Our regional health service sends medicines and test kits to homes that a van may take hours to reach. We invite tenders for a battery-powered multirotor delivery drone that hovers over a garden, lowers a parcel and flies home.

1. Quantity: 100 craft in one year. Renewal is not promised, so tooling must be paid for within this order.
2. Load: 4.5 kg in our stock carton, 310 × 190 × 178 mm high, used as it is, without handles or inserts.
3. Flight: 15 minutes with the parcel aboard.
4. Take-off mass, parcel included: at most 25 kg, the limit of our flight permit.
5. Delivery: from a hover at 20 m, with nobody on the ground to help. Lowering and recovery together take at most 90 seconds. The carton may fall freely by 100 mm at most.
6. Loss of power or signal must not drop the parcel. If the lowering gear snags, the craft must be able to fly clear.
7. With one motor stopped, the loaded craft must still land under control.
8. Launch bay: everything, turning rotors included, stays within a circle of 2.2 m.
9. Transport: the craft comes apart by hand into units no larger than 1,000 × 800 × 1,200 mm high. A damaged rotor must be exchangeable in the same way.
10. Batteries are changed without tools. None may weigh more than 5 kg.
11. Landing: the loaded craft survives a 3 g touchdown, and one at 1 g that slides on grass.
12. Climate: outdoors, −20 to 40 °C, in rain.
13. Price: at most €16,000 a craft, with one set of batteries and its share of tooling.

## Design

## Loads from the brief

I size the structure for 27 kg.

- Full climb, rounded up to 2 g: 27 × 9.81 × 2 / 4 = 132 N on each of four arms.
- Touchdown, 3 g: 27 × 9.81 × 3 / 2 = 397 N on each of two legs.
- Sliding touchdown, 1 g, friction 0.4: 53 N fore and aft at each skid.
- Lowering: 44 N of parcel and about 12 N of carrier (estimate) make 56 N on the line.

## Eight rotors inside 2.2 m

| Layout | Circle | With one motor stopped |
|---|---|---|
| Four single, 740 mm | about 1,900 mm | cannot stay level |
| Six single, 700 mm, 40 mm apart | 2,180 mm | roll, pitch and yaw cannot all be held |
| Eight single, 740 mm, tips touching | 2,674 mm | lands |
| Eight in four coaxial pairs, 740 mm | 1,920 mm | lands, with motors of 120 KV |

The six would hover on less power, but fail need 7. I take the coaxial pairs. Neighbouring upper discs clear each other by about 80 mm.

A hovering rotor draws 10.5 A × 44.4 V = 466 W. With one motor stopped, its arm and the opposite one drop to 70 % of their lift and the other two rise to 130 %. The survivor then makes 1.4 times its hover thrust: 466 × 1.4^1.5 = 772 W, or 17 A. The motor's rating, 2 N m at 3,700 rpm, is 775 W at the shaft; the controller bears 60 A and the arm's contacts 28 A.

The survivor must also speed up, from 3,700 rpm to 3,700 × √1.4 = 4,380 rpm. At 44.4 V a motor of 100 KV reaches only 4,440 rpm unloaded, and less on part-empty packs. I take 120 KV: at 3.5 V a cell that is 120 × 42 = 5,040 rpm unloaded, of which 660 rpm, or 13 %, may be lost in windings, controller and leads.

## Arms that pull out

Folding arms would flex their cables at every journey, and a damaged one would have to be unwired. Each arm therefore plugs into a socket between two decks. A threaded collar seats its flange, an index pin clocks it, and an M23 connector mates on the way in. Key pins lie 45° to one side or the other, so an arm enters only a socket of its own hand.

The tube is 30 × 1 mm. At the sleeve it sees 132 N × 0.38 m = 50 N m; over 639 mm³ that is 78 MPa. Carbon tube for arms, legs and skids would save about 0.4 kg. The price limit decides for sawn aluminium.

## Energy in two lifts

Two 12-cell packs of 16 Ah hold 2 × 16 × 44.4 = 1,421 Wh. At 3,900 W, with a fifth kept back, they last 17.5 minutes. Common lithium-polymer packs of 4.25 kg each would bring the loaded craft to 26.7 kg, 1.7 kg over the permit. I therefore specify semi-solid cells, with 710 Wh in at most 3.2 kg, or 222 Wh/kg. One pack of the whole energy would weigh 6.4 kg; two weigh 3.2 kg each. They slide into the box behind a hinged tail hood with two wing latches. A bar on two captive thumb screws holds them.

## Gripping a plain carton

A hook needs a handle. Two trapdoors under the carton would each be 95 mm long and need that much height to swing, which leaves 5 mm of the permitted fall. I use two jaws that swing sideways, with four claws reaching 47 mm under the long edges. Each claw's seat is square to the line to its shaft, so the parcel's weight does not turn the jaw.

Two gears join the jaws. A servo works one through a 15 mm crank, a 36 mm link and a 39 mm lever. Shut, the crank rests on a stop 5° past dead centre. Opening under load costs 44 N × 0.1 friction × 0.232 m = 1.0 N m at the shafts, or 1.0 × 15/39 = 0.4 N m at the servo, which is rated 1.1.

Sliding feet under the claws sense the ground. With 3 mm of their stroke left, the carton falls 69 mm.

## Winch and lock

- **Torque:** 56 N × 33.75 mm = 1.9 N m on the full spool. The gear motor gives 2.5 N m.
- **Brake:** without current it holds 0.32 × 14 = 4.5 N m.
- **Speed:** at 300 rpm the innermost layer pays out 0.71 m/s, so 20 m takes 28 s.
- **Winding:** gears of 20 and 80 teeth drive a reversing screw of 6 mm lead, which moves the guide 1.5 mm a turn, the line's own thickness.
- **Flight lock:** a sprung bolt under the head of the carrier's probe bears the parcel, so the winch rests.
- **Snag:** the line's tied tail breaks at 100 N once the spool has run out.

## Legs through the box

The legs plug into knuckles, whose tongues sit in a 25 × 25 × 1.5 mm tube that runs across the box. Even with the whole lever to the middle, 397 N × 0.435 m = 173 N m over 1,042 mm³ is 166 MPa, against about 240 for 6061-T6.

## Materials and processes for 100 craft

| Pieces | Material | Process | What it asks of the shape |
|---|---|---|---|
| Arms, legs, skids, rails | 7075 tube | sawn; arms and legs drilled | straight, with separate ends |
| Decks, carrier spine | 7075, 2 mm | laser | flat |
| Sockets, plugs, collars | 7075 | turned | round, few flats |
| Pod halves, rail saddles | 6061 | milled | reachable in a few set-ups |
| Box, hood | 5052, 0.8 and 1 mm | laser, brake | open folds |
| Canopy, belly | ASA | vacuum formed | draft, rounded edges |
| Winch cheeks, spool | acetal | milled, turned | seats with shoulders |
| Dock, jaw arms, claws | PA12 | powder printed | free |
| Blades | PA6-GF30 | injection moulded | edges with a land for the parting |

Only the blades get an injection mould: 16 a craft make 800 of each hand. Everything else avoids costly tooling, which serves the price.

Motors, controllers, packs, gear motor, servo, autopilot, load cell and reversing screw are bought.

## Wiring

Each pack feeds a power board between the decks through AWG 8 leads, which dip below the pack's socket so that water drips off. Hover takes 43 A from each pack; the leads bear 68 A continuously. Each arm tube holds two AWG 14 pairs, the throttle wires and the lamp's pair. No wire runs down the line: the carrier has its own small battery and radio. A main switch in the box wall is wired straight to the packs' off inputs.

## Building and servicing

1. Fit the sockets, power board and upper deck with its electronics, then the canopy and belly.
2. Complete the arms on the bench and plug them in.
3. Build the winch, hang it under the pack shelf, lower the shell over both, and add front, knuckles, floor and legs.
4. Hang the box on two rails, dock the carrier, and slide in the packs.
5. Fit the hood, then the balanced propellers.

In service the arms, packs and legs come off by hand.

## Check against the brief

| Need | Verdict |
|---|---|
| 1 Quantity | processes chosen for 100 a year; that this order pays for the tooling isn't shown, see 13 |
| 2 Load and carton | carton fits unaltered; claws should hold 4.5 kg up to 0.9 g fore and aft (estimate), to be tested |
| 3 15 min | 17.5 min calculated at 3,900 W; if that power only suits the 24.2 kg of the mass budget, 24.6 kg takes (24.6/24.2)^1.5 = 1.02 times as much and leaves 17.1 min; to be tested, above all at −20 °C |
| 4 25 kg | not yet shown: the budget of 19.7 kg plus parcel gives 24.2 kg, but with its aluminium pieces and wiring the craft comes to about 20.1 kg, so 20.1 + 4.5 = 24.6 kg at take-off, only 0.4 kg under the limit. Packs of 4.25 kg each would add 2 × (4.25 − 3.2) = 2.1 kg and make 26.7 kg. The craft has to be weighed; if it is over, arms, legs and skids must change to carbon tube. The packs' price and their current at −20 °C have to be checked |
| 5 Delivery | 25 m of line; 56 s for 20 m down and up, which leaves 34 s of the 90 for touchdown, release and docking: met. Fall of at most 76 mm on level ground: met. **Missed** where the ground drops away to the right by more than about 1 in 11, since both switched feelers are on the left: the right two need switches too, in series with these, so that the jaws wait for all four, which a board must push in for loading; from steep ground the parcel may then come home. How their leads pass the gears and the servo's linkage on the way to the carrier's radio, while the jaws swing, has still to be worked out. The model that follows doesn't have these two switches, and that holds up its release |
| 6 Power loss, snag | lock, brake and jaws hold without current: met; breaking free to be tested |
| 7 One motor stopped | power and speed suffice by calculation: the survivor needs 4,380 rpm, and at 3.5 V a cell its motor reaches 5,040 rpm unloaded; to be tested, above all on part-empty packs |
| 8 2.2 m | met, 1.92 m |
| 9 Transport | met: body on its legs 906 × 708 × 1,054 mm; an arm is about 800 mm long with blades in line; a damaged rotor is exchanged with its arm |
| 10 Batteries | met, 3.2 kg, no tools |
| 11 Landing | at 3 g, beam calculated at 166 MPa of about 240. Sliding at 1 g, a leg's top bears 132 N × 0.22 m = 29 N m sideways and 53 N × 0.58 m = 31 N m fore and aft, together 42 N m; over 452 mm³ that is 93 MPa, against about 500 for 7075-T6. Whole gear to be tested |
| 12 Climate | drains, seals and grommets fitted; to be tested |
| 13 €16,000 | not costed; pieces, labour, packs and a hundredth of the blade and forming moulds have to be added up before release. Tube, folded sheet and printed parts serve it |

Further trade-offs: the faster motors draw more at full throttle. Where 100 KV would take about 85 A from each pack in a full climb, 120 KV could take up to 85 × 1.2³ = 147 A, and the leads bear 68 A continuously. The autopilot is therefore set to limit both packs together to 2 × 68 = 136 A. The craft climbs more slowly for it, but flight with one motor stopped needs only (2 × 772 + 4 × 691) / 44.4 = 97 A, with the opposite arm's lift also on one rotor to balance the yaw. One pack alone can feed the hover only for as long as a landing takes, so the autopilot is also set to land at once when a pack fails. How long the leads bear that load, and the bursts before the limit acts, has to be measured. In such a burst each rotor could take 2 × 147 / 8 = 37 A through arm contacts that bear 28 A, so their heating has to be measured too, and the controllers must get a current limit of 28 A each, which isn't specified yet.

design.py (build123d, millimetres) builds the pieces and their assembly, and ends with product, the parts list, where each made piece names the folder of its shop programs. Its other words: bodies: what moves as one, the first standing still; joins: how the copies of a body hold; joints: a tree, each at 0 in the pose drawn; stops: copies that meet at the end of a range; loops: pins that close a linkage; couples: gears, screws, belts and cables; cables: drawn only; order: each copy with the way it comes from, and how far; show: about six seconds of the product at work; yearly: how many are made in a year; spec: the ratings, loads, sizes and flows of such a product; drives: what moves each axis; tools: tool points with their payload; balances: it walks, flies, swims or balances; harnesses: wires and cables with their ends, holds and runs, cut to length. Part 1 of 5:

FILE: design.py
"""Delivery drone with four arms and eight coaxial rotors, a battery and winch box, and a parcel carrier on a line."""
import math

from build123d import *

# x runs across the skids and y forward; the sloping hood is the tail.

M3_CLEAR, M4_CLEAR, M5_CLEAR, M6_CLEAR = 3.4, 4.5, 5.5, 6.6
PILOT, PILOT_DEEP = 2.3, 10  # for 2.9 thread-forming screws
RIVET_HOLE, CLINCH_HOLE, TAP_DEEP, CLAMP_PLAY = 3.1, 4.2, 10, 0.05
BOND = 0.2  # play of a tube in a printed seat
LEAD_IN = 0.5
PRESS = 0.06  # interference of bearings and bushes in acetal
WASHER_T = 0.8  # ISO 7089 M4
GASKET_T, SQUEEZE = 0.85, 0.15  # a rubber washer of 1 mm, as fitted
CROSS_PIN, PIN_SLIP, SHORT_PIN = 3, 3.1, 6  # ISO 8752 spring pins: their hole, a hole that slips over them, and the short one's length

# Centre frame
DECK_T, DECK_GAP, DECK_MID = 2, 50, 767
DECK_LOW, DECK_HIGH = DECK_MID - DECK_GAP / 2, DECK_MID + DECK_GAP / 2  # the decks' inner faces
DECK_UNDER, DECK_TOP = DECK_LOW - DECK_T, DECK_HIGH + DECK_T
DECK_PLAN = (118, 118, 131)  # half sizes along x, y and the arms
SPACERS = [(x, y) for x in (-30, 30) for y in (-110, 110)] + [(-110, 38), (110, 38)]
CANOPY_POSTS = [(x, y) for x in (-50, 50) for y in (-42, 42)]
DAMPERS = [(x, y) for x in (-29, 29) for y in (-44, 44)]
DAMPER_H, DAMPER_HOLE, TRAY = 8, 6, (72, 104, DECK_T)
BELLY_POSTS = [(x, y) for x in (-48, 48) for y in (-82, 82)]
WALL, COVER_R, COVER_DRAFT, CANOPY_POST, BELLY_POST = 1.6, 8, 3, 55, 45  # of the formed covers
CANOPY_SIDE, CANOPY_CORNER, CANOPY_PROW = 125, 139, 152
CANOPY_LOW, CANOPY_TOP = 736, DECK_TOP + CANOPY_POST + WALL
CANOPY_ROWS = [(731, 150, 165, 168), (831, 93, 91, 105), (CANOPY_TOP - COVER_R, 68, 66, 80)]  # z and half sizes of the roof's facets, inside the rounding
ARM_NOTCH, MAST_NOTCH, NOTCH_H = 49, 16, 57
BELLY_WALL, BELLY_PLAN, BELLY_H, BELLY_FLARE, BELLY_FLOOR = 1.5, (111, 111, 124), 44, 9, DECK_UNDER - BELLY_POST
BELLY_NOTCH = (76, 28)  # the leads leave for the box here
BUTTON_Z, BUTTON_D, BUTTON_HOLE = 822, 12, 12.3
WHIP_Y, WHIP_L, SMA_D, SMA_HOLE = 58, 202, 6.35, 6.7  # SMA bulkhead, 1/4-36
MAST_Y, MAST_FOOT, MAST_SCREW_X, MAST_LEAN, MAST_TOP = -38, (107, 120, 18), 112, 30, 877
MAST_ROOT, MAST_D, PUCK_X, PUCK = (116, 765), 14, 191, (68, 12)
POWER_BOARD, POWER_HOLES, POWER_POST = (104, 104, 2, 6), 90, 20
PACK_PADS, PACK_PAD_Y, PACK_PAD_HOLE = (5, 19), -14, 4.4  # plus and minus on each side
AUTOPILOT, RADIO, RECEIVER = (44, 94, 17), (56, 30, 13), (34, 22, 10)
RADIO_Y, RECEIVER_Y, TIE_Y, TIE_PITCH = 84, -84, -57, 20

# Arms: places are measured along the arm from the middle of its socket
SOCKET_R, DIHEDRAL = 121, 4
SOCKET_FLANGE, SOCKET_BARREL, SOCKET_END, SOCKET_SEAT, SOCKET_HOLLOW = (60, 22), 47, 69, 38, 42
SOCKET_SCREWS = [(x, y) for x in (-5.5, 5.5) for y in (-11, 11)]
COLLAR_THREAD, COLLAR_PITCH, THREAD_L = 44, 1.5, 13  # M44 x 1.5
COLLAR_AT, COLLAR_D, COLLAR_L = 55, 49, 28
KNOB_AT, KNOB_D, INDEX_PIN = 45, 16, 4
INDEX_SLOT = (5.5, INDEX_PIN + 0.1)  # the pin clocks the arm, and the flange alone seats it
PLUG_SPIGOT, PLUG_FLANGE, PLUG_SLEEVE, PLUG_SEAT = 33, (42, 4), (34, 16), 18
KEY_AT, KEY_TURN, KEY_SLOT, KEY_DEEP = 49, 45, 3.7, 2.7  # the key lies so far to one side of the bottom, by the hand of the arm's propellers
INSERT_D, INSERT_FLAT, INSERT_AT, INSERT_L = 21, 9.5, 44, (22, 16)  # M23 hybrid inserts; the socket's has its face there
INSERT_GAP = 0.6  # between their faces, so that the plug's flange seats first
PLUG_INSERT_AT = INSERT_AT + INSERT_GAP
DRAIN_AT, DRAIN_D, DRAIN_TURN = SOCKET_END - PLUG_SPIGOT, 4, 25  # rain that runs down inside the arm leaves under the connector
HOLDER_PIN_AT, TUBE_PIN_AT, POD_PIN_X, POD_PIN_L = 28, 60, -61, 4  # these pins clock holder, tube and pod
ARM_D, ARM_WALL, ARM_L = 30, 1, 374
CLAMP_AT, CLAMP_D, CLAMP_L, CLAMP_LUG, CLAMP_SLIT = 86, 35, 18, (12, 27), 1.5
CLAMP_SCREWS, CLAMP_SCREW_Z = (4.5, 13.5), -22.5
CLIP_AT, CLIP_D, CLIP_L, CLIP_DROP = 250, 37, 14, 40
POD_AT, POD_D, POD_HALF, POD_WALL, POD_FLOOR, POD_SPLIT = 465, 86, 17.5, 1.8, 3, 0.25
NECK_END, NECK_ROOT, NECK_D, NECK_W, NECK_LUG = -76, -45, 34, 47, 6
NECK_SCREWS, NECK_SCREW_Y = (-70, -52), 19.5
ARM_AT = SOCKET_END - PLUG_SEAT
ARM_IN_POD = ARM_AT + ARM_L - POD_AT - NECK_END
POD_WINDOW, POD_WINDOW_X, POD_VENT = (30, 12), 30, (8, 3)  # for air and the motor's leads
LENS_W, LENS_H, LENS_R, LENS_BACK = 34, 14, 46, 34
LIGHT_BOARD = (32, 13, 1.6, 1)  # length, width, thickness and corner radius
ESC, ESC_X, ESC_SCREW_Y, ESC_EAR = (30, 56, 12), -8, 32, (8, 2)

# Rotors
MOTOR_D, MOTOR_H, STATOR_D, MOTOR_BASE = 87, 30, 81, 5
MOTOR_PCD, PROP_PCD, PROP_PILOT = 36, 23, 10  # four M4 and four M3
MOTOR_BEARING, MOTOR_BEARING_Z = (12, 21, 5), (2, 17)  # 6801
HUB_D, HUB_H, HUB_L, HUB_W, HUB_SEAT, HUB_PLATE, HUB_BOSS, HUB_CAP_T = 31, 15, 90, 26, 12, 3, (11, 8), 2
HUB_RECESS = (16, 4)  # diameter and floor
BLADE_PIVOT, BLADE_ROOT, BLADE_FOLD = 32, (26, 5.8), 117
ROOT_BUSH, ROOT_RING, ROOT_GROOVE = (5.2, 8, 6), (12, 2), (2.6, 1.4)  # the O-ring is squeezed by a fifth
# radius, chord, thickness, thickness at the edges, pitch angle, sweep, droop
BLADE_ROWS = [(47, *BLADE_ROOT, BLADE_ROOT[1], 0, 0, 0), (64, 32, 5.6, 3, 13, 0, 0), (88, 50, 5, 1.4, 20, -2, 0), (120, 62, 4.6, 1, 17, -4, 0),
              (165, 60, 4.2, 1, 13, -3, 0), (215, 53, 3.7, 1, 10, -2, 0), (265, 45, 3.2, 1, 8, -1, 0), (310, 36, 2.7, 1, 7, -1, 0),
              (338, 29, 2.3, 1, 6, -2, 0), (353, 23, 2.1, 1, 6, -3, -2), (363, 16, 2, 1.1, 6, -5, -7), (370, 9, 1.9, 1.3, 6, -7, -13)]
UPPER_BLADES, LOWER_BLADES = (40, 109, 111, 40), (32, 105, 119, 18)  # the blades' headings from +x, arm by arm

# Payload rails
RAIL_D, RAIL_WALL, RAIL_X, RAIL_Z, RAIL_Y = 12, 1.5, 55, 683, (-205, 180)
HANGER_Y, HANGER_W, HANGER_T, HANGER_SCREW, HANGER_BORE = 96, 22, 8, 6.5, 12.1
SADDLE_Y, SADDLE_W, SADDLE_FOOT, SADDLE_SCREW, SADDLE_LUG = (-126, 167), 46, 3, 18.5, (10, 16)
SADDLE_PINCH_Z = 12

# Box
BOX_X, BOX_TOP, BOX_LOW, BOX_FRONT, BOX_SEAM, TAIL_TOP, TAIL_LEAN = 170, 670, 458, 178, -115, -172, 12
PANEL_T, FRAME_T, BEND_R, FLANGE = 0.8, 1, 1, 18
BOX_IN, ROOF_IN, FLOOR_TOP = BOX_X - PANEL_T, BOX_TOP - PANEL_T, BOX_LOW + PANEL_T
LIP_W, ROOF_LIP, FLOOR_TAIL = 320, 11.5, -205
ROOF_SLOT, ROOF_SLOT_Y = (78, 22), -151
SEAL_T, SEAL_LEAD_X, SEAL_HOLES = 10, 12, (6, 3.5)  # round each of the packs' wires, and round the payload lead
SIDE_SLOT, SIDE_SLOT_AT = (56, 5), (-15, 626)
FLOOR_SCREW_Y, FLOOR_SCREW_Z = (-43, 130), 468
FRONT_RIVET_Y, FRONT_RIVET_Z = 167, (490, 645)
SHELF_RIVET_Y, SHELF_RIVET_Z = (-40, 27.5, 95), 596
WALL_SCREW = (25, 500)  # it blanks a spare mount in the right wall
FRAME_RIVET_X, FRAME_RIVET_Z, FRAME_LOW, FRAME_TAB = (-140, -45, 45, 140), 560, 552, (634, 665, 31)
FRAME_EAR = (15, 17)  # height and length; bonded to the walls behind their clinch nuts, the ears bring them the rear saddles' load
HOOD_X, HOOD_PIVOT, HOOD_GUIDE, HOOD_OPEN = BOX_X + 0.9, (-195, FLOOR_SCREW_Z), (-150, 652), 128
HINGE_SHOULDER, HINGE_WASHER, BUMPER, BUMPER_UP = (4, 1.2), (3.2, 9, 0.8), (8, 4), 11  # the shoulder clamps washer, sheet and clinch nut together
LATCH_X, LATCH_DOWN = 62, 9
LATCH_D, LATCH_FLATS, LATCH_NOTCH, LATCH_CAM, LATCH_STOP = 6, 4.5, 9, (8, 6, 3), 44  # shut, the cam lies so far up against the roof
SWITCH_AT = (-85, 520)  # the main switch, in the left wall and outside the rotors' discs
SHELF_Z, SHELF_FRONT, SHELF_SIDE = 570, 110, 34
RUNNER, RUNNER_X, RUNNER_RAMP = (12, 208, 4), (-148, -42, 42, 148), 30
PACK, PACK_X, PACK_PLAY, PACK_ROOM = (150, 217, 80), 84, 2.5, 4  # 12S 16 Ah, with play in its window at each side and above
PACK_SEAT = 0.75
MOUTH_L, MOUTH_FLARE, MOUTH_Z = 14, 6, (-10, 16)
PAD_W, PAD_T = 60, 10  # squeezed by 3
YOKE_Y, YOKE_L, YOKE_EAR = 84, 16, (6, 10)
PACK_SOCKET_Z, PACK_SIGNAL_Z = 21, -12  # AS150 and push-pull sockets, from the pack's middle
PACK_Z = SHELF_Z + RUNNER[2] + PACK[2] / 2
PACK_TOP = PACK_Z + PACK[2] / 2
KEEPER, KEEPER_SCREWS, THUMB_WAIST, THUMB_L = (90, 44, 2), (-14, 14), 8, 14
KEEPER_POST, POST_SCREW_Z = (8, 12, 96), 660
POST_Y = BOX_SEAM + FRAME_T + KEEPER_POST[1] / 2
RANGER, RANGER_Y, RANGER_SCREW_Z, RANGER_GROMMET = (16, 22, 46), -94, (484, 497), (-104, 534)
CAMERA_AT, CAMERA = (70, -130), (30, 30, 22)  # ahead of where the open hood's edge swings under the floor
LINK_AT, LINK_STUB = (48, -72), (6, 36)  # the antenna of the radio link to the carrier

# Landing gear: places are measured up the leg from the skid's axis
TRACK, SKID_Z, LEG_LEAN = 870, 18, 22.5
SKID_D, SKID_L, LEG_D, GEAR_WALL = 30, 700, 28, 0.8
LEG_FOOT, LEG_L, LEG_PIN_AT, LEG_PIN_D = 18, 550, 586, 6
TEE_L, TEE_H, TEE_D, TEE_BOLT_Z, TEE_BOLT_HOLE = 90, 58, 34, 42, 4.2
LEG_PLUG_IN, LEG_PLUG_FLANGE, STUB_D, STUB_L = 35, 4, 18, 30
BEAM, BEAM_WALL, BEAM_L = 25, 1.5, 333
BEAM_Z = SHELF_Z - FRAME_T - BEAM / 2
KNUCKLE_T, KNUCKLE_W, KNUCKLE_END, KNUCKLE_SCREW_X = 21.8, 26, 96, (142, 160)
TONGUE_EYES, TONGUE_EYE_D = (107, 127), 16
DOUBLER = (80, 40, 2)
KNUCKLE_EYES, KNUCKLE_EYE_D, LEG_PIN_HOLE = (3, 18), 12, 6.1

# Winch
SPOOL_Y, WINCH_Z, SCREW_Y, ROD_DROP, EYE_RISE = -100, 512, -50, 13, 14
SPOOL_CORE, SPOOL_FLANGE, SPOOL_W, WOUND_D, LINE_D, LINE_OUT = 44, 76, 28.5, 69, 1.5, 25000
ANCHOR_R, ANCHOR_PITCH, ANCHOR_HOLE = 23, 8, 2  # the line's tail is tied through two holes in a flange
GUARD_GAP, GUARD_T, GUARD_OPEN, GUARD_SCREWS = 0.6, 1.6, (-20, 46), [(-97.5, 555), (-63, 489)]
SHAFT_D, SHAFT_X, PINNED_BORE = 8, (-43, 37), 8.04
CHEEK_IN, CHEEK_T, CHEEK_SCREW_Y = 20, 6, (-98, -16, 16)  # the front screws stand close beside the cross beam, which backs the shelf
CHEEK_OUT = CHEEK_IN + CHEEK_T
SPOOL_BEARING, BUSH, BUSH_FLANGE = (8, 16, 5), (6, 10, 6), (14, 2)  # 688; flanged sintered bush
ROD_D, ROD_L, ROD_SEAT = 5, 50, (5.1, 5.2)
MODULE, GEAR_W, GEAR_HUB, BACKLASH = 1, 8, (16, 8), 0.1  # the backlash is in modules
PINION_TEETH, WHEEL_TEETH, WHEEL_W, WHEEL_HUB, WHEEL_HOLES = 20, 80, 5, (22, 10), (48, 16)
SCREW_D, SCREW_LEAD, NUT_D, GUIDE_W, EYELET_D = 10, 6, 16, 11, 6
GUIDE_STROKE, GUIDE_TRAVEL = SPOOL_W - LINE_D, CHEEK_IN - GUIDE_W / 2
MOTOR_GAP, MOTOR_PLATE_T, MOTOR_POST_R = 30, 3, 26
GEAR_MOTOR_D, GEAR_MOTOR_L, GEAR_MOTOR_PCD, GEAR_MOTOR_BOSS = 42, 92, 35, 25
BRAKE = (39, 14)  # on the motor's rear shaft: 0.32 N m there is 4.5 N m at the spool, against the load's 1.9
COUPLING, COUPLING_X = (20, 25), 27  # jaw coupling
LINE_Y, SHEAVE_ROOT, SHEAVE_D, SHEAVE_W, SHEAVE_BEARING = 25, 26.5, 36, 12, (5, 11, 5)  # 685
SHEAVE_RIB = 9.5  # bore of the shoulder between its bearings
SHEAVE_Y = LINE_Y - (SHEAVE_ROOT + LINE_D) / 2
CELL, CELL_Y, CELL_Z, CELL_HOLES = (12.7, 80), 40, 500, (5, 20, 60, 75)  # bar load cell
FORK_T, FORK_X = 6, 11
DOCK_D, DOCK_MOUTH, DOCK_BASE, DOCK_TOP, DOCK_BLOCK = 40, 387, 461, 492, (2, 50)
DOCK_BOLTS = [(8, 468), (43, 484)]
THROAT_D, BELL_H, BELL_SPIGOT = 25, 9, (29, 7)
CAM_PEAKS, CAM_ROOT, CAM_SLOT, PROBE_PIN_Z, PROBE_PIN_L = (435, 437.5), 452, 3.6, 455, 24  # one peak leads, so that the pin cannot balance on both
HOME_SENSOR, HOME_Z, HOME_GAP = (6.5, 24), 479, 0.6  # its face lies just behind the dock's bore
SOLENOID, SOLENOID_Y, BOLT_Z, BOLT_D, BOLT_STROKE = (16, 30, 14), 70, 473, 6, 6
WINCH_BOARD, WINCH_HOLES, WINCH_BOARD_AT, WINCH_POST = (80, 84, 1.6, 3), (70, 74), (-108, -130), 15

# Parcel carrier: y is measured from the line
CARTON, CARTON_Z = (310, 190, 178), 150
JAW_Y, JAW_Z, JAW_OPEN, JAW_SHAFT_L, JAW_GEAR_X = 20, 370, 45, 346, -22
JAW_MODULE, JAW_TEETH, JAW_GEAR_W = 2, 20, 12
RIB_X, RIB_Y, RIB_D, RIB_WALL, RIB_Z = 112, 110, 12, 0.8, (92, 340)
JAW_ARM_W, JAW_ARM_BOSS, KNEE_Z, KNEE_T, KNEE_PINS = 22, 24, (292, 368), 20, (300, 332)
JAW_WEB_DROP, JAW_WEB_T = (24, 28), (10, 3)  # the web's underside below the shaft at boss and knee; its thickness at the rims and between them
JAW_WEB_RECESS = [(14, 1), (14, -13), (27, -19.5), (68, -23), (68, -14), (52, -3.5)]  # from the shaft
CLAW_Z, CLAW_W = (108, 175), 18
CLAW_TIP, CLAW_WALL = 48, 3  # the claws reach further under the carton than a jaw gives way in fast flight
CLAW_GLIDE, SHOE_GLIDE = (14, 55, 1), (14, 34, 1)  # on the claws' seats and under the shoes
STILT_D, STILT_X, FOOT_Z, FOOT = 4.5, 16, 20, (42, 44, 4)
STILT_GUIDE, STILT_CAP, MAGNET, TUBE_PLUG_HEAD = 45, (7, 7), (6, 3), 2.5  # the stilts slide in the claws and feel for the ground
STILT_L, FEELER_STROKE = CLAW_Z[0] + STILT_GUIDE + STILT_CAP[1] - FOOT_Z - 2, RIB_Z[0] - TUBE_PLUG_HEAD - FOOT_Z - FOOT[2]
SPINE_Z, SPINE_T = 345, 2
CARRIER_HUB, BUFFER_T = (40, 56, 38), 6  # the dock squeezes the foam by 2, and by up to 2 more while the winch unloads the lock bolt
BLOCK_T, BLOCK_SCREW_Y = 8, 10
BLOCK_X = RIB_X - JAW_ARM_W / 2 - 0.3 - BLOCK_T / 2
FENCE_X, FENCE_Z, FENCE_BLOCK, FENCE_TIP = 163, (208, 380), (20, 30, 40), 18
PROBE_D, PROBE_NECK, PROBE_TOP, PROBE_THREAD, PROBE_BORE, KNOT_HOLE = 16, 9, 494, (6, 12), (3, 32), 7
SERVO, SERVO_X, SERVO_AXIS, SERVO_HOLES = (40.4, 20), 42, 10.1, (49.5, 10)  # standard servo
# Crank, link and lever work the jaws. Shut, the crank lies past dead centre on its stop, so no load on the jaws can turn it
CRANK_R, LINK_L, LEVER_R, SERVO_SPAN, PAST_CENTRE, LEVER_X, LEVER_T = 15, 36, 39, 51, 5, 22, 8
CRANK_END, LINK_PIN, LINK_W, LINK_T = 10, (5, 6), 12, 5.7
SERVO_Y = JAW_Y + SERVO_SPAN
SERVO_MID = SERVO_Y - SERVO[0] / 2 + SERVO_AXIS
CRADLE_T, CRADLE_FOOT, CRADLE_BACK, LEAD_WAY_Y = 16, 12, 66, 52
CARRIER_PACK, CARRIER_PACK_AT, CARRIER_RECEIVER_AT = (56, 30, 22), (14, -48), (-66, 0)

# Supply, in volts and in amps without end
BRAKE_AMPS = 0.5
PACK_VOLTS, ROTOR_AMPS, WINCH_AMPS, LOCK_AMPS, CAMERA_AMPS, LAMP_AMPS, AVIONICS_AMPS, SENSOR_AMPS = 44.4, 10.5, 2.3, 0.42, 0.25, 0.036, 1.4, 0.1
SOCKET_SIZES = {"JST GH": (1.25, 1.7, 4.6, 3.2), "Dupont": (2.54, 0.5, 3, 6), "XT60": (7.2, 1.5, 8.6, 8.2), "MR60": (6, 1.4, 8.4, 8.2)}  # pitch, added width, height, depth

# Frames
X, Y, Z = Vector(1, 0, 0), Vector(0, 1, 0), Vector(0, 0, 1)
LOW = (Align.CENTER, Align.CENTER, Align.MIN)
HIGH = (Align.CENTER, Align.CENTER, Align.MAX)
HEADINGS = [45 + 90 * k for k in range(4)]
CORNERS = [Rot(0, 0, heading) * Pos(SOCKET_R, 0, 0) for heading in HEADINGS]
ARMS = [corner * Pos(0, 0, DECK_MID) * Rot(0, -DIHEDRAL, 0) for corner in CORNERS]
PODS = [arm * Pos(POD_AT, 0, 0) for arm in ARMS]
HALVES = [pod * Rot(turn, 0, 0) for pod in PODS for turn in (0, 180)]  # upper, lower
MOTORS = [half * Pos(0, 0, POD_HALF) for half in HALVES]
SPINS = [way * side for way in (1, -1, 1, -1) for side in (1, -1)]  # 1: anticlockwise from above
LEGS = [Rot(0, 0, turn) * Pos(TRACK / 2, 0, SKID_Z) * Rot(0, -LEG_LEAN, 0) for turn in (0, 180)]
TAIL = Pos(0, TAIL_TOP, BOX_TOP) * Rot(90 - TAIL_LEAN, 0, 0)  # the hood's outer face: z points out, y up the slope
TAIL_L = (BOX_TOP - BOX_LOW) / math.cos(math.radians(TAIL_LEAN))
CARRIER = Pos(0, LINE_Y, 0)
JAWS = [CARRIER * Rot(0, 0, turn) for turn in (0, 180)]  # front, rear


def point(frame, x=0, y=0, z=0):
    return tuple((frame * Pos(x, y, z)).position)


def way(frame, x=0, y=0, z=0):
    return tuple((frame * Pos(x, y, z)).position - frame.position)


def facing(at, up):
    """A place whose z points along up."""
    return Plane(origin=at, z_dir=up).location


def corner_angle(a, b, opposite):
    """The angle between the sides a and b of a triangle."""
    return math.degrees(math.acos((a * a + b * b - opposite * opposite) / (2 * a * b)))


def polar(radius, degrees):
    return radius * math.cos(math.radians(degrees)), radius * math.sin(math.radians(degrees))


def circle_of(diameter, count, start=0):
    return [polar(diameter / 2, start + 360 * k / count) for k in range(count)]


def outline(points, plane=Plane.XY, radius=0):
    """A closed sketch through the points; a third number rounds that corner."""
    with BuildSketch(plane) as sketch:
        Polygon(*[p[:2] for p in points], align=None)
        for p in points:
            if size := p[2] if len(p) > 2 else radius:
                fillet(sketch.vertices().sort_by_distance((*p[:2], 0))[0], size)
    return sketch.sketch


def mirrored(points):
    """The points of a right half, and back along the left one."""
    return points + [(-p[0], *p[1:]) for p in reversed(points) if p[0]]


def octagon(half_x, half_y, corner):
    reach = corner * math.sqrt(2)
    return mirrored([(reach - half_y, -half_y), (half_x, half_x - reach), (half_x, reach - half_x), (reach - half_y, half_y)])


def block(x, y, z, mode=Mode.ADD):
    """A box between pairs of limits."""
    with Locations((sum(x) / 2, sum(y) / 2, sum(z) / 2)):
        Box(abs(x[1] - x[0]), abs(y[1] - y[0]), abs(z[1] - z[0]), mode=mode)


def boss(at, along, diameter, length, mode=Mode.ADD):
    with Locations(facing(at, along)):
        Cylinder(diameter / 2, length, align=LOW, mode=mode)


def drill(at, along, diameter, depth):
    boss(at, along, diameter, depth, Mode.SUBTRACT)


def drill_through(at, along, diameter, reach=100):
    """A hole that runs reach to both sides of at."""
    with Locations(facing(at, along)):
        Cylinder(diameter / 2, 2 * reach, mode=Mode.SUBTRACT)


def folded(points, thickness, plane):
    """The section of a bent sheet: the points run along its outside, and the metal lies to their left."""
    corners = [Vector(*p) for p in points]
    lefts = [(b - a).normalized().rotate(Axis.Z, 90) for a, b in zip(corners, corners[1:])]
    near, far = [], []
    for corner, before, after in zip(corners, lefts[:1] + lefts, lefts + lefts[-1:]):
        turn = before.cross(after).Z
        radii = (0, 0) if abs(turn) < 1e-6 else (BEND_R + thickness, BEND_R) if turn > 0 else (BEND_R, BEND_R + thickness)
        inner = corner + (before + after) * (thickness / (1 + before.dot(after)))
        near.append((corner.X, corner.Y, radii[0]))
        far.append((inner.X, inner.Y, radii[1]))
    return outline(near + far[::-1], plane)


def across_y(y):
    """The plane at y that is sketched in x and z; it extrudes toward -y."""
    return Plane.XZ.offset(-y)


def gear_outline(teeth, module=MODULE):
    """Involute teeth of 20 degrees, with a tooth on +x."""
    pitch = module * teeth / 2
    base, root, tip = pitch * math.cos(math.radians(20)), pitch - 1.25 * module, pitch + module

    def involute(r):
        angle = math.acos(min(base / r, 1))
        return math.tan(angle) - angle

    def flank(r, tooth, side):
        half = (math.pi / 2 - BACKLASH) / teeth + involute(pitch) - involute(r)
        angle = 2 * math.pi * tooth / teeth + side * half
        return r * math.cos(angle), r * math.sin(angle)

    start = max(base, root)
    with BuildSketch() as sketch:
        with BuildLine():
            for k in range(teeth):
                for side in (-1, 1):
                    ThreePointArc(*[flank(r, k, side) for r in (start, (start + tip) / 2, tip)])
                    if start > root:
                        Line(flank(root, k, side), flank(start, k, side))
                Line(flank(tip, k, -1), flank(tip, k, 1))
                Line(flank(root, k, 1), flank(root, k + 1, -1))
        make_face()
    return sketch.sketch


def tube(diameter, wall, length, holes=()):
    """A length of tube along z, with cross holes (z, diameter) along x."""
    with BuildPart() as part:
        Cylinder(diameter / 2, length, align=LOW)
        if wall:
            Hole(diameter / 2 - wall)
        for z, size in holes:
            drill_through((0, 0, z), X, size)
    return part.part


def side_socket(size, out, aside, kind, pins):
    """A socket half way up the side of a case; its z points out, and its x along the row."""
    row = Z.cross(out)
    return Plane(Vector(out.X * size[0], out.Y * size[1], size[2]) / 2 + row * aside, row, out).location, kind, pins


def unit_case(size, radius=2, sockets=None):
    with BuildPart() as case:
        Box(*size, align=LOW)
        fillet(case.edges().filter_by(Axis.Z), radius)
        for place, kind, pins in (sockets or {}).values():
            pitch, more, height, depth = SOCKET_SIZES[kind]
            with Locations(place):
                Box(pitch * pins + more, height, depth, align=HIGH, mode=Mode.SUBTRACT)
    return case.part


# ---------------------------------------------------------------- centre frame

DECK_SCREWS = [point(corner, x, y)[:2] for corner in CORNERS for x, y in SOCKET_SCREWS]
MAST_SCREWS = [(side * MAST_SCREW_X, MAST_Y) for side in (1, -1)]
POWER_POSTS = circle_of(POWER_HOLES * math.sqrt(2), 4)
HANGERS = [(x, y) for x in (RAIL_X, -RAIL_X) for y in (-HANGER_Y, HANGER_Y)]
HANGER_SCREWS = [(x + side * HANGER_SCREW, y) for x, y in HANGERS for side in (-1, 1)]


def deck(windows, holes):
    with BuildPart() as plate:
        with BuildSketch():
            add(outline(octagon(*DECK_PLAN), radius=8))
            for x, y, length, width in windows:
                with Locations((x, y)):
                    RectangleRounded(length, width, 10, mode=Mode.SUBTRACT)
            with PolarLocations(92, 4, 45):
                Circle(13, mode=Mode.SUBTRACT)
            for places, size in [(DECK_SCREWS, M4_CLEAR), (SPACERS + MAST_SCREWS, M3_CLEAR), *holes]:
                with Locations(*places):
                    Circle(size / 2, mode=Mode.SUBTRACT)
        extrude(amount=DECK_T)
    return plate.part


def make_lower_deck():
    windows = [(0, 0, 92, 92), (84, 0, 32, 64), (-84, 0, 32, 64), (0, 84, 64, 32), (0, -85, 64, 34)]
    return deck(windows, [(POWER_POSTS + HANGER_SCREWS + BELLY_POSTS, M3_CLEAR), ([((k - 1.5) * TIE_PITCH, TIE_Y) for k in range(4)], 6)])


def make_upper_deck():
    windows = [(0, 0, 56, 64), (74, 0, 56, 60), (-74, 0, 56, 60)]
    return deck(windows, [(CANOPY_POSTS, M3_CLEAR), (DAMPERS, DAMPER_HOLE)])


def make_autopilot_tray():
    with BuildPart() as tray:
        with BuildSketch():
            RectangleRounded(*TRAY[:2], 7)
            RectangleRounded(26, 70, 8, mode=Mode.SUBTRACT)
            with Locations((TRAY[0] / 2, 0), (-TRAY[0] / 2, 0)):
                RectangleRounded(24, 70, 8, mode=Mode.SUBTRACT)
            with Locations(*DAMPERS):
                Circle(DAMPER_HOLE / 2, mode=Mode.SUBTRACT)
        extrude(amount=TRAY[2])
    return tray.part


def canopy_body(inset):
    """Steep walls with a prow at each end, under a faceted roof; z = 0 is the rim, and it runs on below."""
    side, prow, short = CANOPY_SIDE - COVER_R, CANOPY_PROW - COVER_R, (CANOPY_CORNER - COVER_R) * math.sqrt(2) - CANOPY_SIDE + COVER_R
    foot = Plane.XY.offset(CANOPY_ROWS[0][0] - CANOPY_LOW)
    with BuildPart() as body:
        loft([outline(octagon(*sizes), Plane.XY.offset(z - CANOPY_LOW)) for z, *sizes in CANOPY_ROWS], ruled=True)
        plan = mirrored([(0, -prow), (short, -side), (side, -short), (side, short), (short, side), (0, prow)])
        extrude(outline(plan, foot), amount=CANOPY_TOP - CANOPY_LOW, taper=COVER_DRAFT, mode=Mode.INTERSECT)
        offset(amount=COVER_R - inset)
        split(bisect_by=foot)
    return body.part


def button_place():
    (low, _, eaves, _), (knee, _, shoulder, _) = CANOPY_ROWS[:2]
    slope = (eaves - shoulder) / (knee - low)
    return Plane((0, slope * (BUTTON_Z - low) - eaves, BUTTON_Z), X, (0, -1, slope)).offset(COVER_R).location


def make_canopy():
    with BuildPart() as canopy:
        add(canopy_body(0))
        add(canopy_body(WALL), mode=Mode.SUBTRACT)
        split(bisect_by=Plane.XY)
        notches = [(Plane(point(corner), way(corner, y=1), way(corner, x=1)), ARM_NOTCH) for corner in CORNERS]
        for plane, width in notches + [(Plane((side * MAST_FOOT[0], MAST_Y, 0), Y, X * side), MAST_NOTCH) for side in (1, -1)]:
            with BuildSketch(plane):
                SlotOverall(2 * NOTCH_H, width, rotation=90)
            extrude(amount=30, mode=Mode.SUBTRACT)
        drill_through(point(Pos(0, 0, -CANOPY_LOW) * button_place()), way(button_place(), z=1), BUTTON_HOLE, 6)
        for x, y, size in [(0, WHIP_Y, SMA_HOLE), *[(*post, M3_CLEAR) for post in CANOPY_POSTS]]:
            drill_through((x, y, CANOPY_TOP - CANOPY_LOW), Z, size, 6)
    return canopy.part


def belly_body(inset):
    """z = 0 is the underside; it runs on above the rim."""
    with BuildPart() as body:
        extrude(outline(octagon(*[size - inset for size in BELLY_PLAN]), Plane.XY.offset(inset), 10 - inset), amount=BELLY_H + 6, taper=-BELLY_FLARE)
        fillet(body.edges().group_by(Axis.Z)[0], COVER_R - inset)
    return body.part


def make_belly():
    with BuildPart() as belly:
        add(belly_body(0))
        add(belly_body(BELLY_WALL), mode=Mode.SUBTRACT)
        split(bisect_by=Plane.XY.offset(BELLY_H), keep=Keep.BOTTOM)
        with BuildSketch():
            with Locations(*HANGERS):
                RectangleRounded(HANGER_W + 4, HANGER_T + 3, 4.5)
            with Locations((24, 30)), GridLocations(15, 0, 4, 1):
                SlotOverall(60, 7, rotation=90)  # vents and drains
            with Locations(*BELLY_POSTS):
                Circle(M3_CLEAR / 2)
        extrude(amount=COVER_R, mode=Mode.SUBTRACT)
        block((-BELLY_NOTCH[0] / 2, BELLY_NOTCH[0] / 2), (-130, -100), (BELLY_H - BELLY_NOTCH[1], BELLY_H), Mode.SUBTRACT)
    return belly.part


def make_receiver_mast():
    """Its foot stands between the decks; the origin lies under the foot's screw."""
    inner, outer, root = MAST_FOOT[0] - MAST_SCREW_X, MAST_FOOT[1] - MAST_SCREW_X, Vector(MAST_ROOT[0] - MAST_SCREW_X, 0, MAST_ROOT[1] - DECK_LOW)
    up, top = Z.rotate(Axis.Y, MAST_LEAN), MAST_TOP - DECK_LOW
    with BuildPart() as mast:
        block((inner, outer), (-MAST_FOOT[2] / 2, MAST_FOOT[2] / 2), (0, DECK_GAP))
        boss(root, up, MAST_D, (top - 4 - root.Z) / up.Z)
        with Locations((PUCK_X - MAST_SCREW_X, 0, top)):
            Cone(25, 28, 7, align=HIGH)
        drill(root - up * 6, up, 9, 200)  # cable way
        block((inner, root.X - 1), (-5, 5), (root.Z - 10, root.Z + 10), Mode.SUBTRACT)
        drill((0, 0, 0), Z, PILOT, PILOT_DEEP)
        drill((0, 0, DECK_GAP), -Z, PILOT, PILOT_DEEP)
    return mast.part


def circuit_board(size, holes=None):
    with BuildPart() as board:
        with BuildSketch():
            RectangleRounded(*size[:2], size[3])
            if holes:
                with GridLocations(*holes, 2, 2):
                    Circle(1.6, mode=Mode.SUBTRACT)
        extrude(amount=size[2])
    return board.part


def make_power_board():
    with BuildPart() as board:
        add(circuit_board(POWER_BOARD, (POWER_HOLES, POWER_HOLES)))
        with Locations(Rot(0, 0, -HEADINGS[0])), Locations(*[(side * x, PACK_PAD_Y) for side in (1, -1) for x in PACK_PADS]):
            Hole(PACK_PAD_HOLE / 2)
    return board.part


def make_winch_board():
    return circuit_board(WINCH_BOARD, WINCH_HOLES)


def make_light_board():
    return circuit_board(LIGHT_BOARD)


def make_payload_rail():
    return tube(RAIL_D, RAIL_WALL, RAIL_Y[1] - RAIL_Y[0])


def make_rail_hanger():
    """Sketched about the rail's axis, which is z; y points up to the deck."""
    rise, half = DECK_UNDER - RAIL_Z, HANGER_W / 2
    with BuildPart() as hanger:
        with BuildSketch():
            add(outline(mirrored([(half, -10, 6), (half, rise)])))
            Circle(HANGER_BORE / 2, mode=Mode.SUBTRACT)
            with Locations((0, 25)):
                RectangleRounded(14, 30, 4, mode=Mode.SUBTRACT)
        extrude(amount=HANGER_T / 2, both=True)
        for side in (-1, 1):
            drill((side * HANGER_SCREW, rise, 0), -Y, 3, TAP_DEEP)
        drill((half, 0, 0), -X, 4, half)
    return hanger.part


def make_rail_saddle():
    """A slit clamp on the roof, sketched about the rail's axis."""
    base, (lug_w, lug_h) = BOX_TOP - RAIL_Z, SADDLE_LUG
    with BuildPart() as saddle:
        with BuildSketch():
            add(outline(mirrored([(SADDLE_W / 2, base), (SADDLE_W / 2, base + SADDLE_FOOT), (9, base + SADDLE_FOOT, 3.5), (9, 4, 4),
                                  (lug_w / 2, 7.5, 3.5), (lug_w / 2, lug_h)])))
            Circle((RAIL_D + CLAMP_PLAY) / 2, mode=Mode.SUBTRACT)
            Rectangle(CLAMP_SLIT, lug_h, align=(Align.CENTER, Align.MIN), mode=Mode.SUBTRACT)
        extrude(amount=HANGER_T / 2, both=True)
        for side in (-1, 1):
            drill((side * SADDLE_SCREW, base, 0), Y, M3_CLEAR, SADDLE_FOOT)
        drill((0, SADDLE_PINCH_Z, 0), X, M3_CLEAR, lug_w / 2)
        drill((0, SADDLE_PINCH_Z, 0), -X, 3, lug_w / 2)
    return saddle.part


# ---------------------------------------------------------------- arms

KEY_WAY = (-Z).rotate(Axis.X, KEY_TURN)
ARM_PINS = [TUBE_PIN_AT - ARM_AT, POD_AT + POD_PIN_X - ARM_AT]
CONTACTS = [(place, 2) for place in circle_of(12.5, 4, 45)] + [(place, 1) for place in circle_of(14, 4) + circle_of(4, 2)]


def other_hand(part):
    with BuildPart() as piece:
        add(part)
        mirror(about=Plane.XZ, mode=Mode.REPLACE)
    return piece.part


def socket_outside():
    (flange, width), start = SOCKET_FLANGE, SOCKET_END - THREAD_L
    crest, relief = COLLAR_THREAD / 2, COLLAR_THREAD / 2 - 1.1
    return [(-width / 2, flange / 2), (width / 2, flange / 2), (width / 2, SOCKET_BARREL / 2), (start - 3, SOCKET_BARREL / 2),
            (start - 3, relief), (start, relief), (start, crest), (SOCKET_END - 1, crest), (SOCKET_END, crest - 1)]


def socket_inside():
    step = SOCKET_END - PLUG_SPIGOT
    return [(SOCKET_END, SOCKET_SEAT / 2 + LEAD_IN), (SOCKET_END - LEAD_IN, SOCKET_SEAT / 2), (step, SOCKET_SEAT / 2),
            (step - 2, SOCKET_HOLLOW / 2), (-SOCKET_FLANGE[1] / 2, SOCKET_HOLLOW / 2)]


def make_arm_socket():
    level = Rot(0, DIHEDRAL, 0)  # the flats lie level between the decks
    with BuildPart() as socket:
        revolve(outline(socket_outside() + socket_inside()), Axis.X)
        for side in (1, -1):
            with Locations(level * Pos(0, 0, side * (DECK_GAP / 2 + 5))):
                Box(30, 60, 10, mode=Mode.SUBTRACT)
            for x, y in SOCKET_SCREWS:
                drill(point(level, x, y, side * DECK_GAP / 2), way(level, z=-side), 4, 12)
        drill((KNOB_AT, 0, 0), Z, 8, SOCKET_BARREL)  # M8 x 1 for the index plunger
        drill((KEY_AT, 0, 0), KEY_WAY, CROSS_PIN, SOCKET_BARREL)
        drill((HOLDER_PIN_AT, 0, 0), -Z, CROSS_PIN, SOCKET_BARREL)
        drill((DRAIN_AT, 0, 0), -Z, DRAIN_D, SOCKET_BARREL)
    return socket.part


def make_arm_socket_mirrored():
    return other_hand(make_arm_socket())


def plug_outside():
    spigot, (flange, thick), (sleeve, end) = SOCKET_SEAT / 2 - 0.03, PLUG_FLANGE, PLUG_SLEEVE
    return [(-PLUG_SPIGOT, spigot - 1), (2 - PLUG_SPIGOT, spigot), (0, spigot), (0, flange / 2), (thick, flange / 2),
            (thick, sleeve / 2), (end - LEAD_IN, sleeve / 2), (end, sleeve / 2 - LEAD_IN)]


def plug_inside():
    seat, stop, end = ARM_D / 2 + 0.05, ARM_D / 2 - ARM_WALL, PLUG_SLEEVE[1]
    return [(end, seat + LEAD_IN), (end - LEAD_IN, seat), (-PLUG_SEAT, seat), (-PLUG_SEAT, stop), (-PLUG_SEAT - 1, stop),
            (-PLUG_SEAT - 3, 17), (-PLUG_SPIGOT, 17)]


def make_arm_plug():
    with BuildPart() as plug:
        revolve(outline(plug_outside() + plug_inside()), Axis.X)
        with BuildSketch(), Locations((KNOB_AT - SOCKET_END, 0)):
            SlotOverall(*INDEX_SLOT)
        extrude(amount=SOCKET_SEAT, mode=Mode.SUBTRACT)
        with BuildSketch(Plane(KEY_WAY * (SOCKET_SEAT / 2 - KEY_DEEP), X, KEY_WAY)), Locations((-PLUG_SPIGOT, 0)):
            SlotCenterToCenter(2 * (KEY_AT + 1 - SOCKET_END + PLUG_SPIGOT), KEY_SLOT)
        extrude(amount=5, mode=Mode.SUBTRACT)
        drill((TUBE_PIN_AT - SOCKET_END, 0, 0), -Z, CROSS_PIN, SOCKET_SEAT)
    return plug.part


def make_arm_plug_mirrored():
    return other_hand(make_arm_plug())


def insert_section(x, play=0):
    """A contact insert across the arm; its flat clocks it."""
    with BuildSketch(Plane.YZ.offset(x)) as section:
        Circle(INSERT_D / 2 + play)
        with Locations((0, INSERT_FLAT + play)):
            Rectangle(INSERT_D, INSERT_D, align=(Align.CENTER, Align.MIN), mode=Mode.SUBTRACT)
    return section.sketch


def make_socket_holder():
    """Holds the live half of the arm's connector against the socket's step"""
    rim, hub, step, back = (SOCKET_HOLLOW - BOND) / 2, INSERT_D / 2 + 1.7, SOCKET_END - PLUG_SPIGOT - 2, INSERT_AT - INSERT_L[0]
    with BuildPart() as holder:
        revolve(outline([(back - 2, INSERT_FLAT - 0.5), (back - 2, hub), (step - 2, hub), (step - 2, rim - 1.6), (HOLDER_PIN_AT - 4, rim - 1.6), (HOLDER_PIN_AT - 4, rim),
                         (step + 0.1, rim), (step + 0.6, rim - 0.5), (step + 0.6, hub), (INSERT_AT - 6, hub), (INSERT_AT - 6, INSERT_FLAT - 0.5)]), Axis.X)
        extrude(insert_section(back, BOND / 2), amount=INSERT_L[0], mode=Mode.SUBTRACT)
        drill((HOLDER_PIN_AT, 0, -hub - 1), -Z, CROSS_PIN + BOND, rim)
    return holder.part


def make_plug_holder():
    """Holds the arm's half inside the spigot, which guards its pins"""
    face, cone, back = PLUG_INSERT_AT, SOCKET_END - PLUG_SEAT - 3, PLUG_INSERT_AT + INSERT_L[1]
    rim, tail = plug_inside()[-1][1] - BOND / 2, ARM_D / 2 - ARM_WALL - BOND
    with BuildPart() as holder:
        revolve(outline([(face, INSERT_FLAT - 0.5), (face, rim), (cone, rim), (cone + 2, tail), (back + 3, tail), (back + 3, INSERT_FLAT - 0.5)]), Axis.X)
        extrude(insert_section(face, BOND / 2), amount=INSERT_L[1], mode=Mode.SUBTRACT)
        drill((TUBE_PIN_AT, 0, -tail + 1.5), -Z, CROSS_PIN + BOND, 2)
        block((face, back), (-INDEX_PIN, INDEX_PIN), (rim - 2, rim), Mode.SUBTRACT)  # room for the index pin
        with Locations(Rot(DRAIN_TURN, 0, 0), Rot(-DRAIN_TURN, 0, 0)):
            block((face, back + 3), (-DRAIN_D / 2, DRAIN_D / 2), (-rim, -INSERT_D / 2 - 1.6), Mode.SUBTRACT)  # drain grooves, kept free of glue
    return holder.part


def make_socket_insert():
    with BuildPart() as insert:
        extrude(insert_section(0), amount=-INSERT_L[0])
        for place, size in CONTACTS:
            drill((0, *place), -X, size + 0.04, 8)
    return insert.part


def make_plug_insert():
    with BuildPart() as insert:
        extrude(insert_section(0), amount=INSERT_L[1])
        for place, size in CONTACTS:
            boss((0, *place), -X, size, 7)
    return insert.part


def collar_outside():
    return [(0, COLLAR_D / 2 - LEAD_IN), (LEAD_IN, COLLAR_D / 2), (COLLAR_L - 7, COLLAR_D / 2), (COLLAR_L, 19)]


def collar_inside():
    lip, crest, bore = SOCKET_END + PLUG_FLANGE[1] - COLLAR_AT, COLLAR_THREAD / 2, PLUG_SLEEVE[0] / 2 + 0.2
    return [(COLLAR_L, bore), (lip + LEAD_IN, bore), (lip, bore + LEAD_IN), (lip, crest + 0.3), (lip - 4, crest + 0.3), (lip - 4, crest), (0, crest)]


def make_lock_collar():
    with BuildPart() as collar:
        revolve(outline(collar_outside() + collar_inside()), Axis.X)
    return collar.part


def make_arm_tube():
    return tube(ARM_D, ARM_WALL, ARM_L, [(z, PIN_SLIP) for z in ARM_PINS])


def make_root_clamp():
    """Keeps the lock collar on the arm; unscrewed against it, the collar draws the arm out."""
    with BuildPart() as clamp:
        with BuildSketch(Plane.YZ) as ring:
            Circle(CLAMP_D / 2)
            Rectangle(*CLAMP_LUG, align=(Align.CENTER, Align.MAX))
            fillet([v for v in ring.vertices() if -CLAMP_D / 2 < v.Y < -ARM_D / 2], 4.5)
            Circle((ARM_D + CLAMP_PLAY) / 2, mode=Mode.SUBTRACT)
            Rectangle(CLAMP_SLIT, CLAMP_LUG[1], align=(Align.CENTER, Align.MAX), mode=Mode.SUBTRACT)
        extrude(amount=CLAMP_L)
        for x in CLAMP_SCREWS:
            drill((x, 0, CLAMP_SCREW_Z), Y, M3_CLEAR, CLAMP_LUG[0] / 2)
            drill((x, 0, CLAMP_SCREW_Z), -Y, 3, CLAMP_LUG[0] / 2)
    return clamp.part


def make_arm_clip():
    """Its peg takes the strap that holds the folded blades"""
    with BuildPart() as clip:
        boss((-CLIP_L / 2, 0, 0), X, CLIP_D, CLIP_L)
        chamfer(clip.edges().filter_by(GeomType.CIRCLE), 1)
        revolve(outline([(0, -10), (5.5, -10), (5.5, -26), (4, -28), (4, -31), (5.5, -33), (5.5, -CLIP_DROP, 2), (0, -CLIP_DROP)], Plane.XZ), Axis.Z)
        drill_through((0, 0, 0), X, ARM_D + BOND)
    return clip.part


def make_pod_half():
    """Two of these clamp the arm's end; each carries one motor and its controller."""
    floor = POD_HALF - POD_FLOOR
    with BuildPart() as pod:
        with BuildSketch(Plane.XY.offset(POD_SPLIT)) as plan:
            Circle(POD_D / 2)
            Rectangle(-NECK_ROOT, NECK_W, align=(Align.MAX, Align.CENTER))
            fillet([v for v in plan.vertices() if NECK_ROOT + 1 < v.X < 0], 7)
        extrude(amount=POD_HALF - POD_SPLIT)
        with BuildSketch(Plane.YZ.offset(NECK_END)) as neck:
            Circle(NECK_D / 2)
            Rectangle(NECK_W, 2 * NECK_LUG)
            fillet([v for v in neck.vertices() if abs(v.X) < NECK_D / 2], 5.5)
            with Locations((0, POD_SPLIT)):
                Rectangle(NECK_W, NECK_D, align=(Align.CENTER, Align.MIN), mode=Mode.INTERSECT)
        extrude(amount=NECK_ROOT - NECK_END)
        drill((0, 0, 0), Z, POD_D - 2 * POD_WALL, floor)
        drill((NECK_END, 0, 0), X, ARM_D + CLAMP_PLAY, ARM_IN_POD)
        with BuildSketch():
            with Locations((-POD_D / 2 + 8, 0)):
                RectangleRounded(16, ARM_D - 4, 3.5)  # mouth for the leads
        extrude(amount=floor, mode=Mode.SUBTRACT)
        block((30, POD_D), (-LENS_W / 2 - 0.2, LENS_W / 2 + 0.2), (0, LENS_H / 2 + 0.1), Mode.SUBTRACT)
        block((-POD_VENT[0] / 2, POD_VENT[0] / 2), (-POD_D, POD_D), (0, POD_VENT[1]), Mode.SUBTRACT)  # a vent in each side
        with BuildSketch(Plane.XY.offset(floor)):
            with Locations((POD_WINDOW_X, 0)):
                SlotOverall(*POD_WINDOW, rotation=90)
            with Locations((ESC_X, ESC_SCREW_Y), (ESC_X, -ESC_SCREW_Y)):
                Circle(3 / 2)
        extrude(amount=POD_FLOOR, mode=Mode.SUBTRACT)
        drill((POD_PIN_X, 0, 0), Z, CROSS_PIN, POD_HALF)
        with Locations(*[facing((x, y, floor), -Z) for x, y in circle_of(MOTOR_PCD, 4, 45)]):
            CounterSinkHole(M4_CLEAR / 2, 4.5, POD_FLOOR, 90)
        for x in NECK_SCREWS:
            for side, size in ((1, M3_CLEAR), (-1, 3)):
                drill((x, side * NECK_SCREW_Y, 0), Z, size, NECK_LUG)
                drill((x, side * NECK_SCREW_Y, NECK_LUG), Z, 6, POD_HALF)
    return pod.part


def make_lamp_lens():
    """Curved about the pod's axis; the light board closes its back."""
    with BuildPart() as lens:
        Cylinder(LENS_R, LENS_H)
        block((LENS_BACK, LENS_R), (-LENS_W / 2, LENS_W / 2), (-LENS_H / 2, LENS_H / 2), Mode.INTERSECT)
        block((LENS_BACK, LENS_BACK + 6), (2.5 - LENS_W / 2, LENS_W / 2 - 2.5), (1.5 - LENS_H / 2, LENS_H / 2 - 1.5), Mode.SUBTRACT)
    return lens.part


# ---------------------------------------------------------------- rotors

def make_propeller_hub():
    with BuildPart() as hub:
        Cylinder(HUB_D / 2, HUB_H, align=LOW)
        extrude(hub_plan(HUB_SEAT - HUB_PLATE), amount=HUB_PLATE)
        with Locations((BLADE_PIVOT, 0, HUB_SEAT), (-BLADE_PIVOT, 0, HUB_SEAT)):
            Cylinder(HUB_BOSS[0] / 2, HUB_BOSS[1], align=HIGH)
            Hole(5 / 2)
        Hole(PROP_PILOT / 2)
        drill((0, 0, HUB_RECESS[1]), Z, HUB_RECESS[0], HUB_H)
        with PolarLocations(PROP_PCD / 2, 4, 45):
            Hole(M3_CLEAR / 2)
    return hub.part


def hub_plan(z):
    with BuildSketch(Plane.XY.offset(z)) as plan:
        SlotOverall(HUB_L, HUB_W)
        Circle(HUB_D / 2)
        fillet([v for v in plan.vertices() if abs(v.X) < HUB_D / 2], 8)
    return plan.sketch


def make_hub_cap():
    """The root bolts clamp it on the two bushes, so that it takes half of the blades' pull."""
    with BuildPart() as cap:
        extrude(hub_plan(0), amount=HUB_CAP_T)
        Hole(6)
        with Locations((BLADE_PIVOT, 0), (-BLADE_PIVOT, 0)):
            Hole(5.2 / 2)
        with PolarLocations(PROP_PCD / 2, 4, 45):
            Hole(6 / 2)
    return cap.part

def blade_section(radius, chord, thick, land, pitch, sweep, droop):
    """An aerofoil with its leading edge toward +y; both edges keep a land for the mould's parting."""
    fullness = [(-0.5, 0), (-0.2, 0.6), (0.15, 1), (0.38, 0.7), (0.5, 0)]
    slope = math.tan(math.radians(pitch))
    back, belly = [[(sweep + chord * u, droop + chord * u * slope + side * land / 2 + share * (thick - land) * full) for u, full in fullness]
                   for side, share in ((1, 0.85), (-1, -0.15))]
    with BuildSketch(Plane.YZ.offset(radius - BLADE_PIVOT)) as section:
        with BuildLine():
            Spline(*back)
            Line(back[-1], belly[-1])
            Spline(*belly[::-1])
            Line(belly[0], back[0])
        make_face()
    return section.sketch


def make_propeller_blade_ccw():
    width, thick = BLADE_ROOT
    with BuildPart() as blade:
        loft([blade_section(*row) for row in BLADE_ROWS])
        with BuildSketch():
            Circle(width / 2)
            Rectangle(BLADE_ROWS[0][0] - BLADE_PIVOT, width, align=(Align.MIN, Align.CENTER))
            Circle(ROOT_BUSH[1] / 2 + 0.1, mode=Mode.SUBTRACT)
        extrude(amount=thick / 2, both=True)
        with BuildSketch(Plane.XY.offset(thick / 2)):
            Circle((sum(ROOT_RING) + ROOT_GROOVE[0]) / 2)
            Circle((sum(ROOT_RING) - ROOT_GROOVE[0]) / 2, mode=Mode.SUBTRACT)
        extrude(amount=-ROOT_GROOVE[1], mode=Mode.SUBTRACT)
    return blade.part


def make_propeller_blade_cw():
    return other_hand(make_propeller_blade_ccw())


def make_motor_base():
    with BuildPart() as base:
        with BuildSketch():
            Circle(MOTOR_D / 2 - 3)
            with PolarLocations(POD_WINDOW_X - 1, 4):
                SlotOverall(28, 13, rotation=90, mode=Mode.SUBTRACT)
        extrude(amount=MOTOR_BASE)
        Cylinder(13, MOTOR_BEARING_Z[1] + MOTOR_BEARING[2], align=LOW)
        Hole(MOTOR_BEARING[1] / 2)
        with PolarLocations(MOTOR_PCD / 2, 4, 45):
            Hole(4 / 2)
    return base.part


def make_motor_stator():
    with BuildPart() as stator:
        with BuildSketch(Plane.XY.offset(MOTOR_BASE + 3)):
            Circle(STATOR_D / 2)
            Circle(13, mode=Mode.SUBTRACT)
            with PolarLocations(STATOR_D / 2, 36):
                Rectangle(20, 1.2, mode=Mode.SUBTRACT)
        extrude(amount=13)
    return stator.part


def make_motor_bell():
    outer, magnets, shaft = MOTOR_D / 2, STATOR_D / 2 + 0.4, MOTOR_BEARING[0] / 2 - 0.03
    with BuildPart() as bell:
        revolve(outline([(0, 1), (shaft, 1), (shaft, 23), (magnets, 23), (magnets, 3), (outer, 3), (outer, 24), (outer - 2, 26), (17, 28),
                         (16, MOTOR_H), (PROP_PILOT / 2 - 0.02, MOTOR_H), (PROP_PILOT / 2 - 0.02, MOTOR_H + 2.5), (PROP_PILOT / 2 - 0.5, MOTOR_H + 3),
                         (0, MOTOR_H + 3)], Plane.XZ), Axis.Z)
        with BuildSketch(Plane.XY.offset(22)), PolarLocations(29, 6):
            Circle(9)
        extrude(amount=8, mode=Mode.SUBTRACT)
        for x, y in circle_of(PROP_PCD, 4, 45):
            drill((x, y, MOTOR_H), -Z, 3, 6)
    return bell.part


# ---------------------------------------------------------------- box

SADDLES = [(x, y) for x in (RAIL_X, -RAIL_X) for y in SADDLE_Y]
SADDLE_SCREWS = [(x + side * SADDLE_SCREW, y) for x, y in SADDLES for side in (-1, 1)]
LATCHES = [TAIL * Pos(side * LATCH_X, -LATCH_DOWN) * Rot(0, 0, 180 - LATCH_STOP) for side in (1, -1)]
BUMPER_AT = TAIL * Pos(0, BUMPER_UP - TAIL_L)
WALL_NUTS = [(RANGER_Y, z) for z in RANGER_SCREW_Z] + [WALL_SCREW]
CHEEK_SCREWS = [(side * (CHEEK_IN + CHEEK_T / 2), y) for side in (1, -1) for y in CHEEK_SCREW_Y]
WINCH_POSTS = [(WINCH_BOARD_AT[0] + i * WINCH_HOLES[0] / 2, WINCH_BOARD_AT[1] + j * WINCH_HOLES[1] / 2) for i in (-1, 1) for j in (-1, 1)]
CAMERA_SCREWS = [(CAMERA_AT[0] + side * 11.5, CAMERA_AT[1]) for side in (-1, 1)]
BEND = BEND_R + PANEL_T
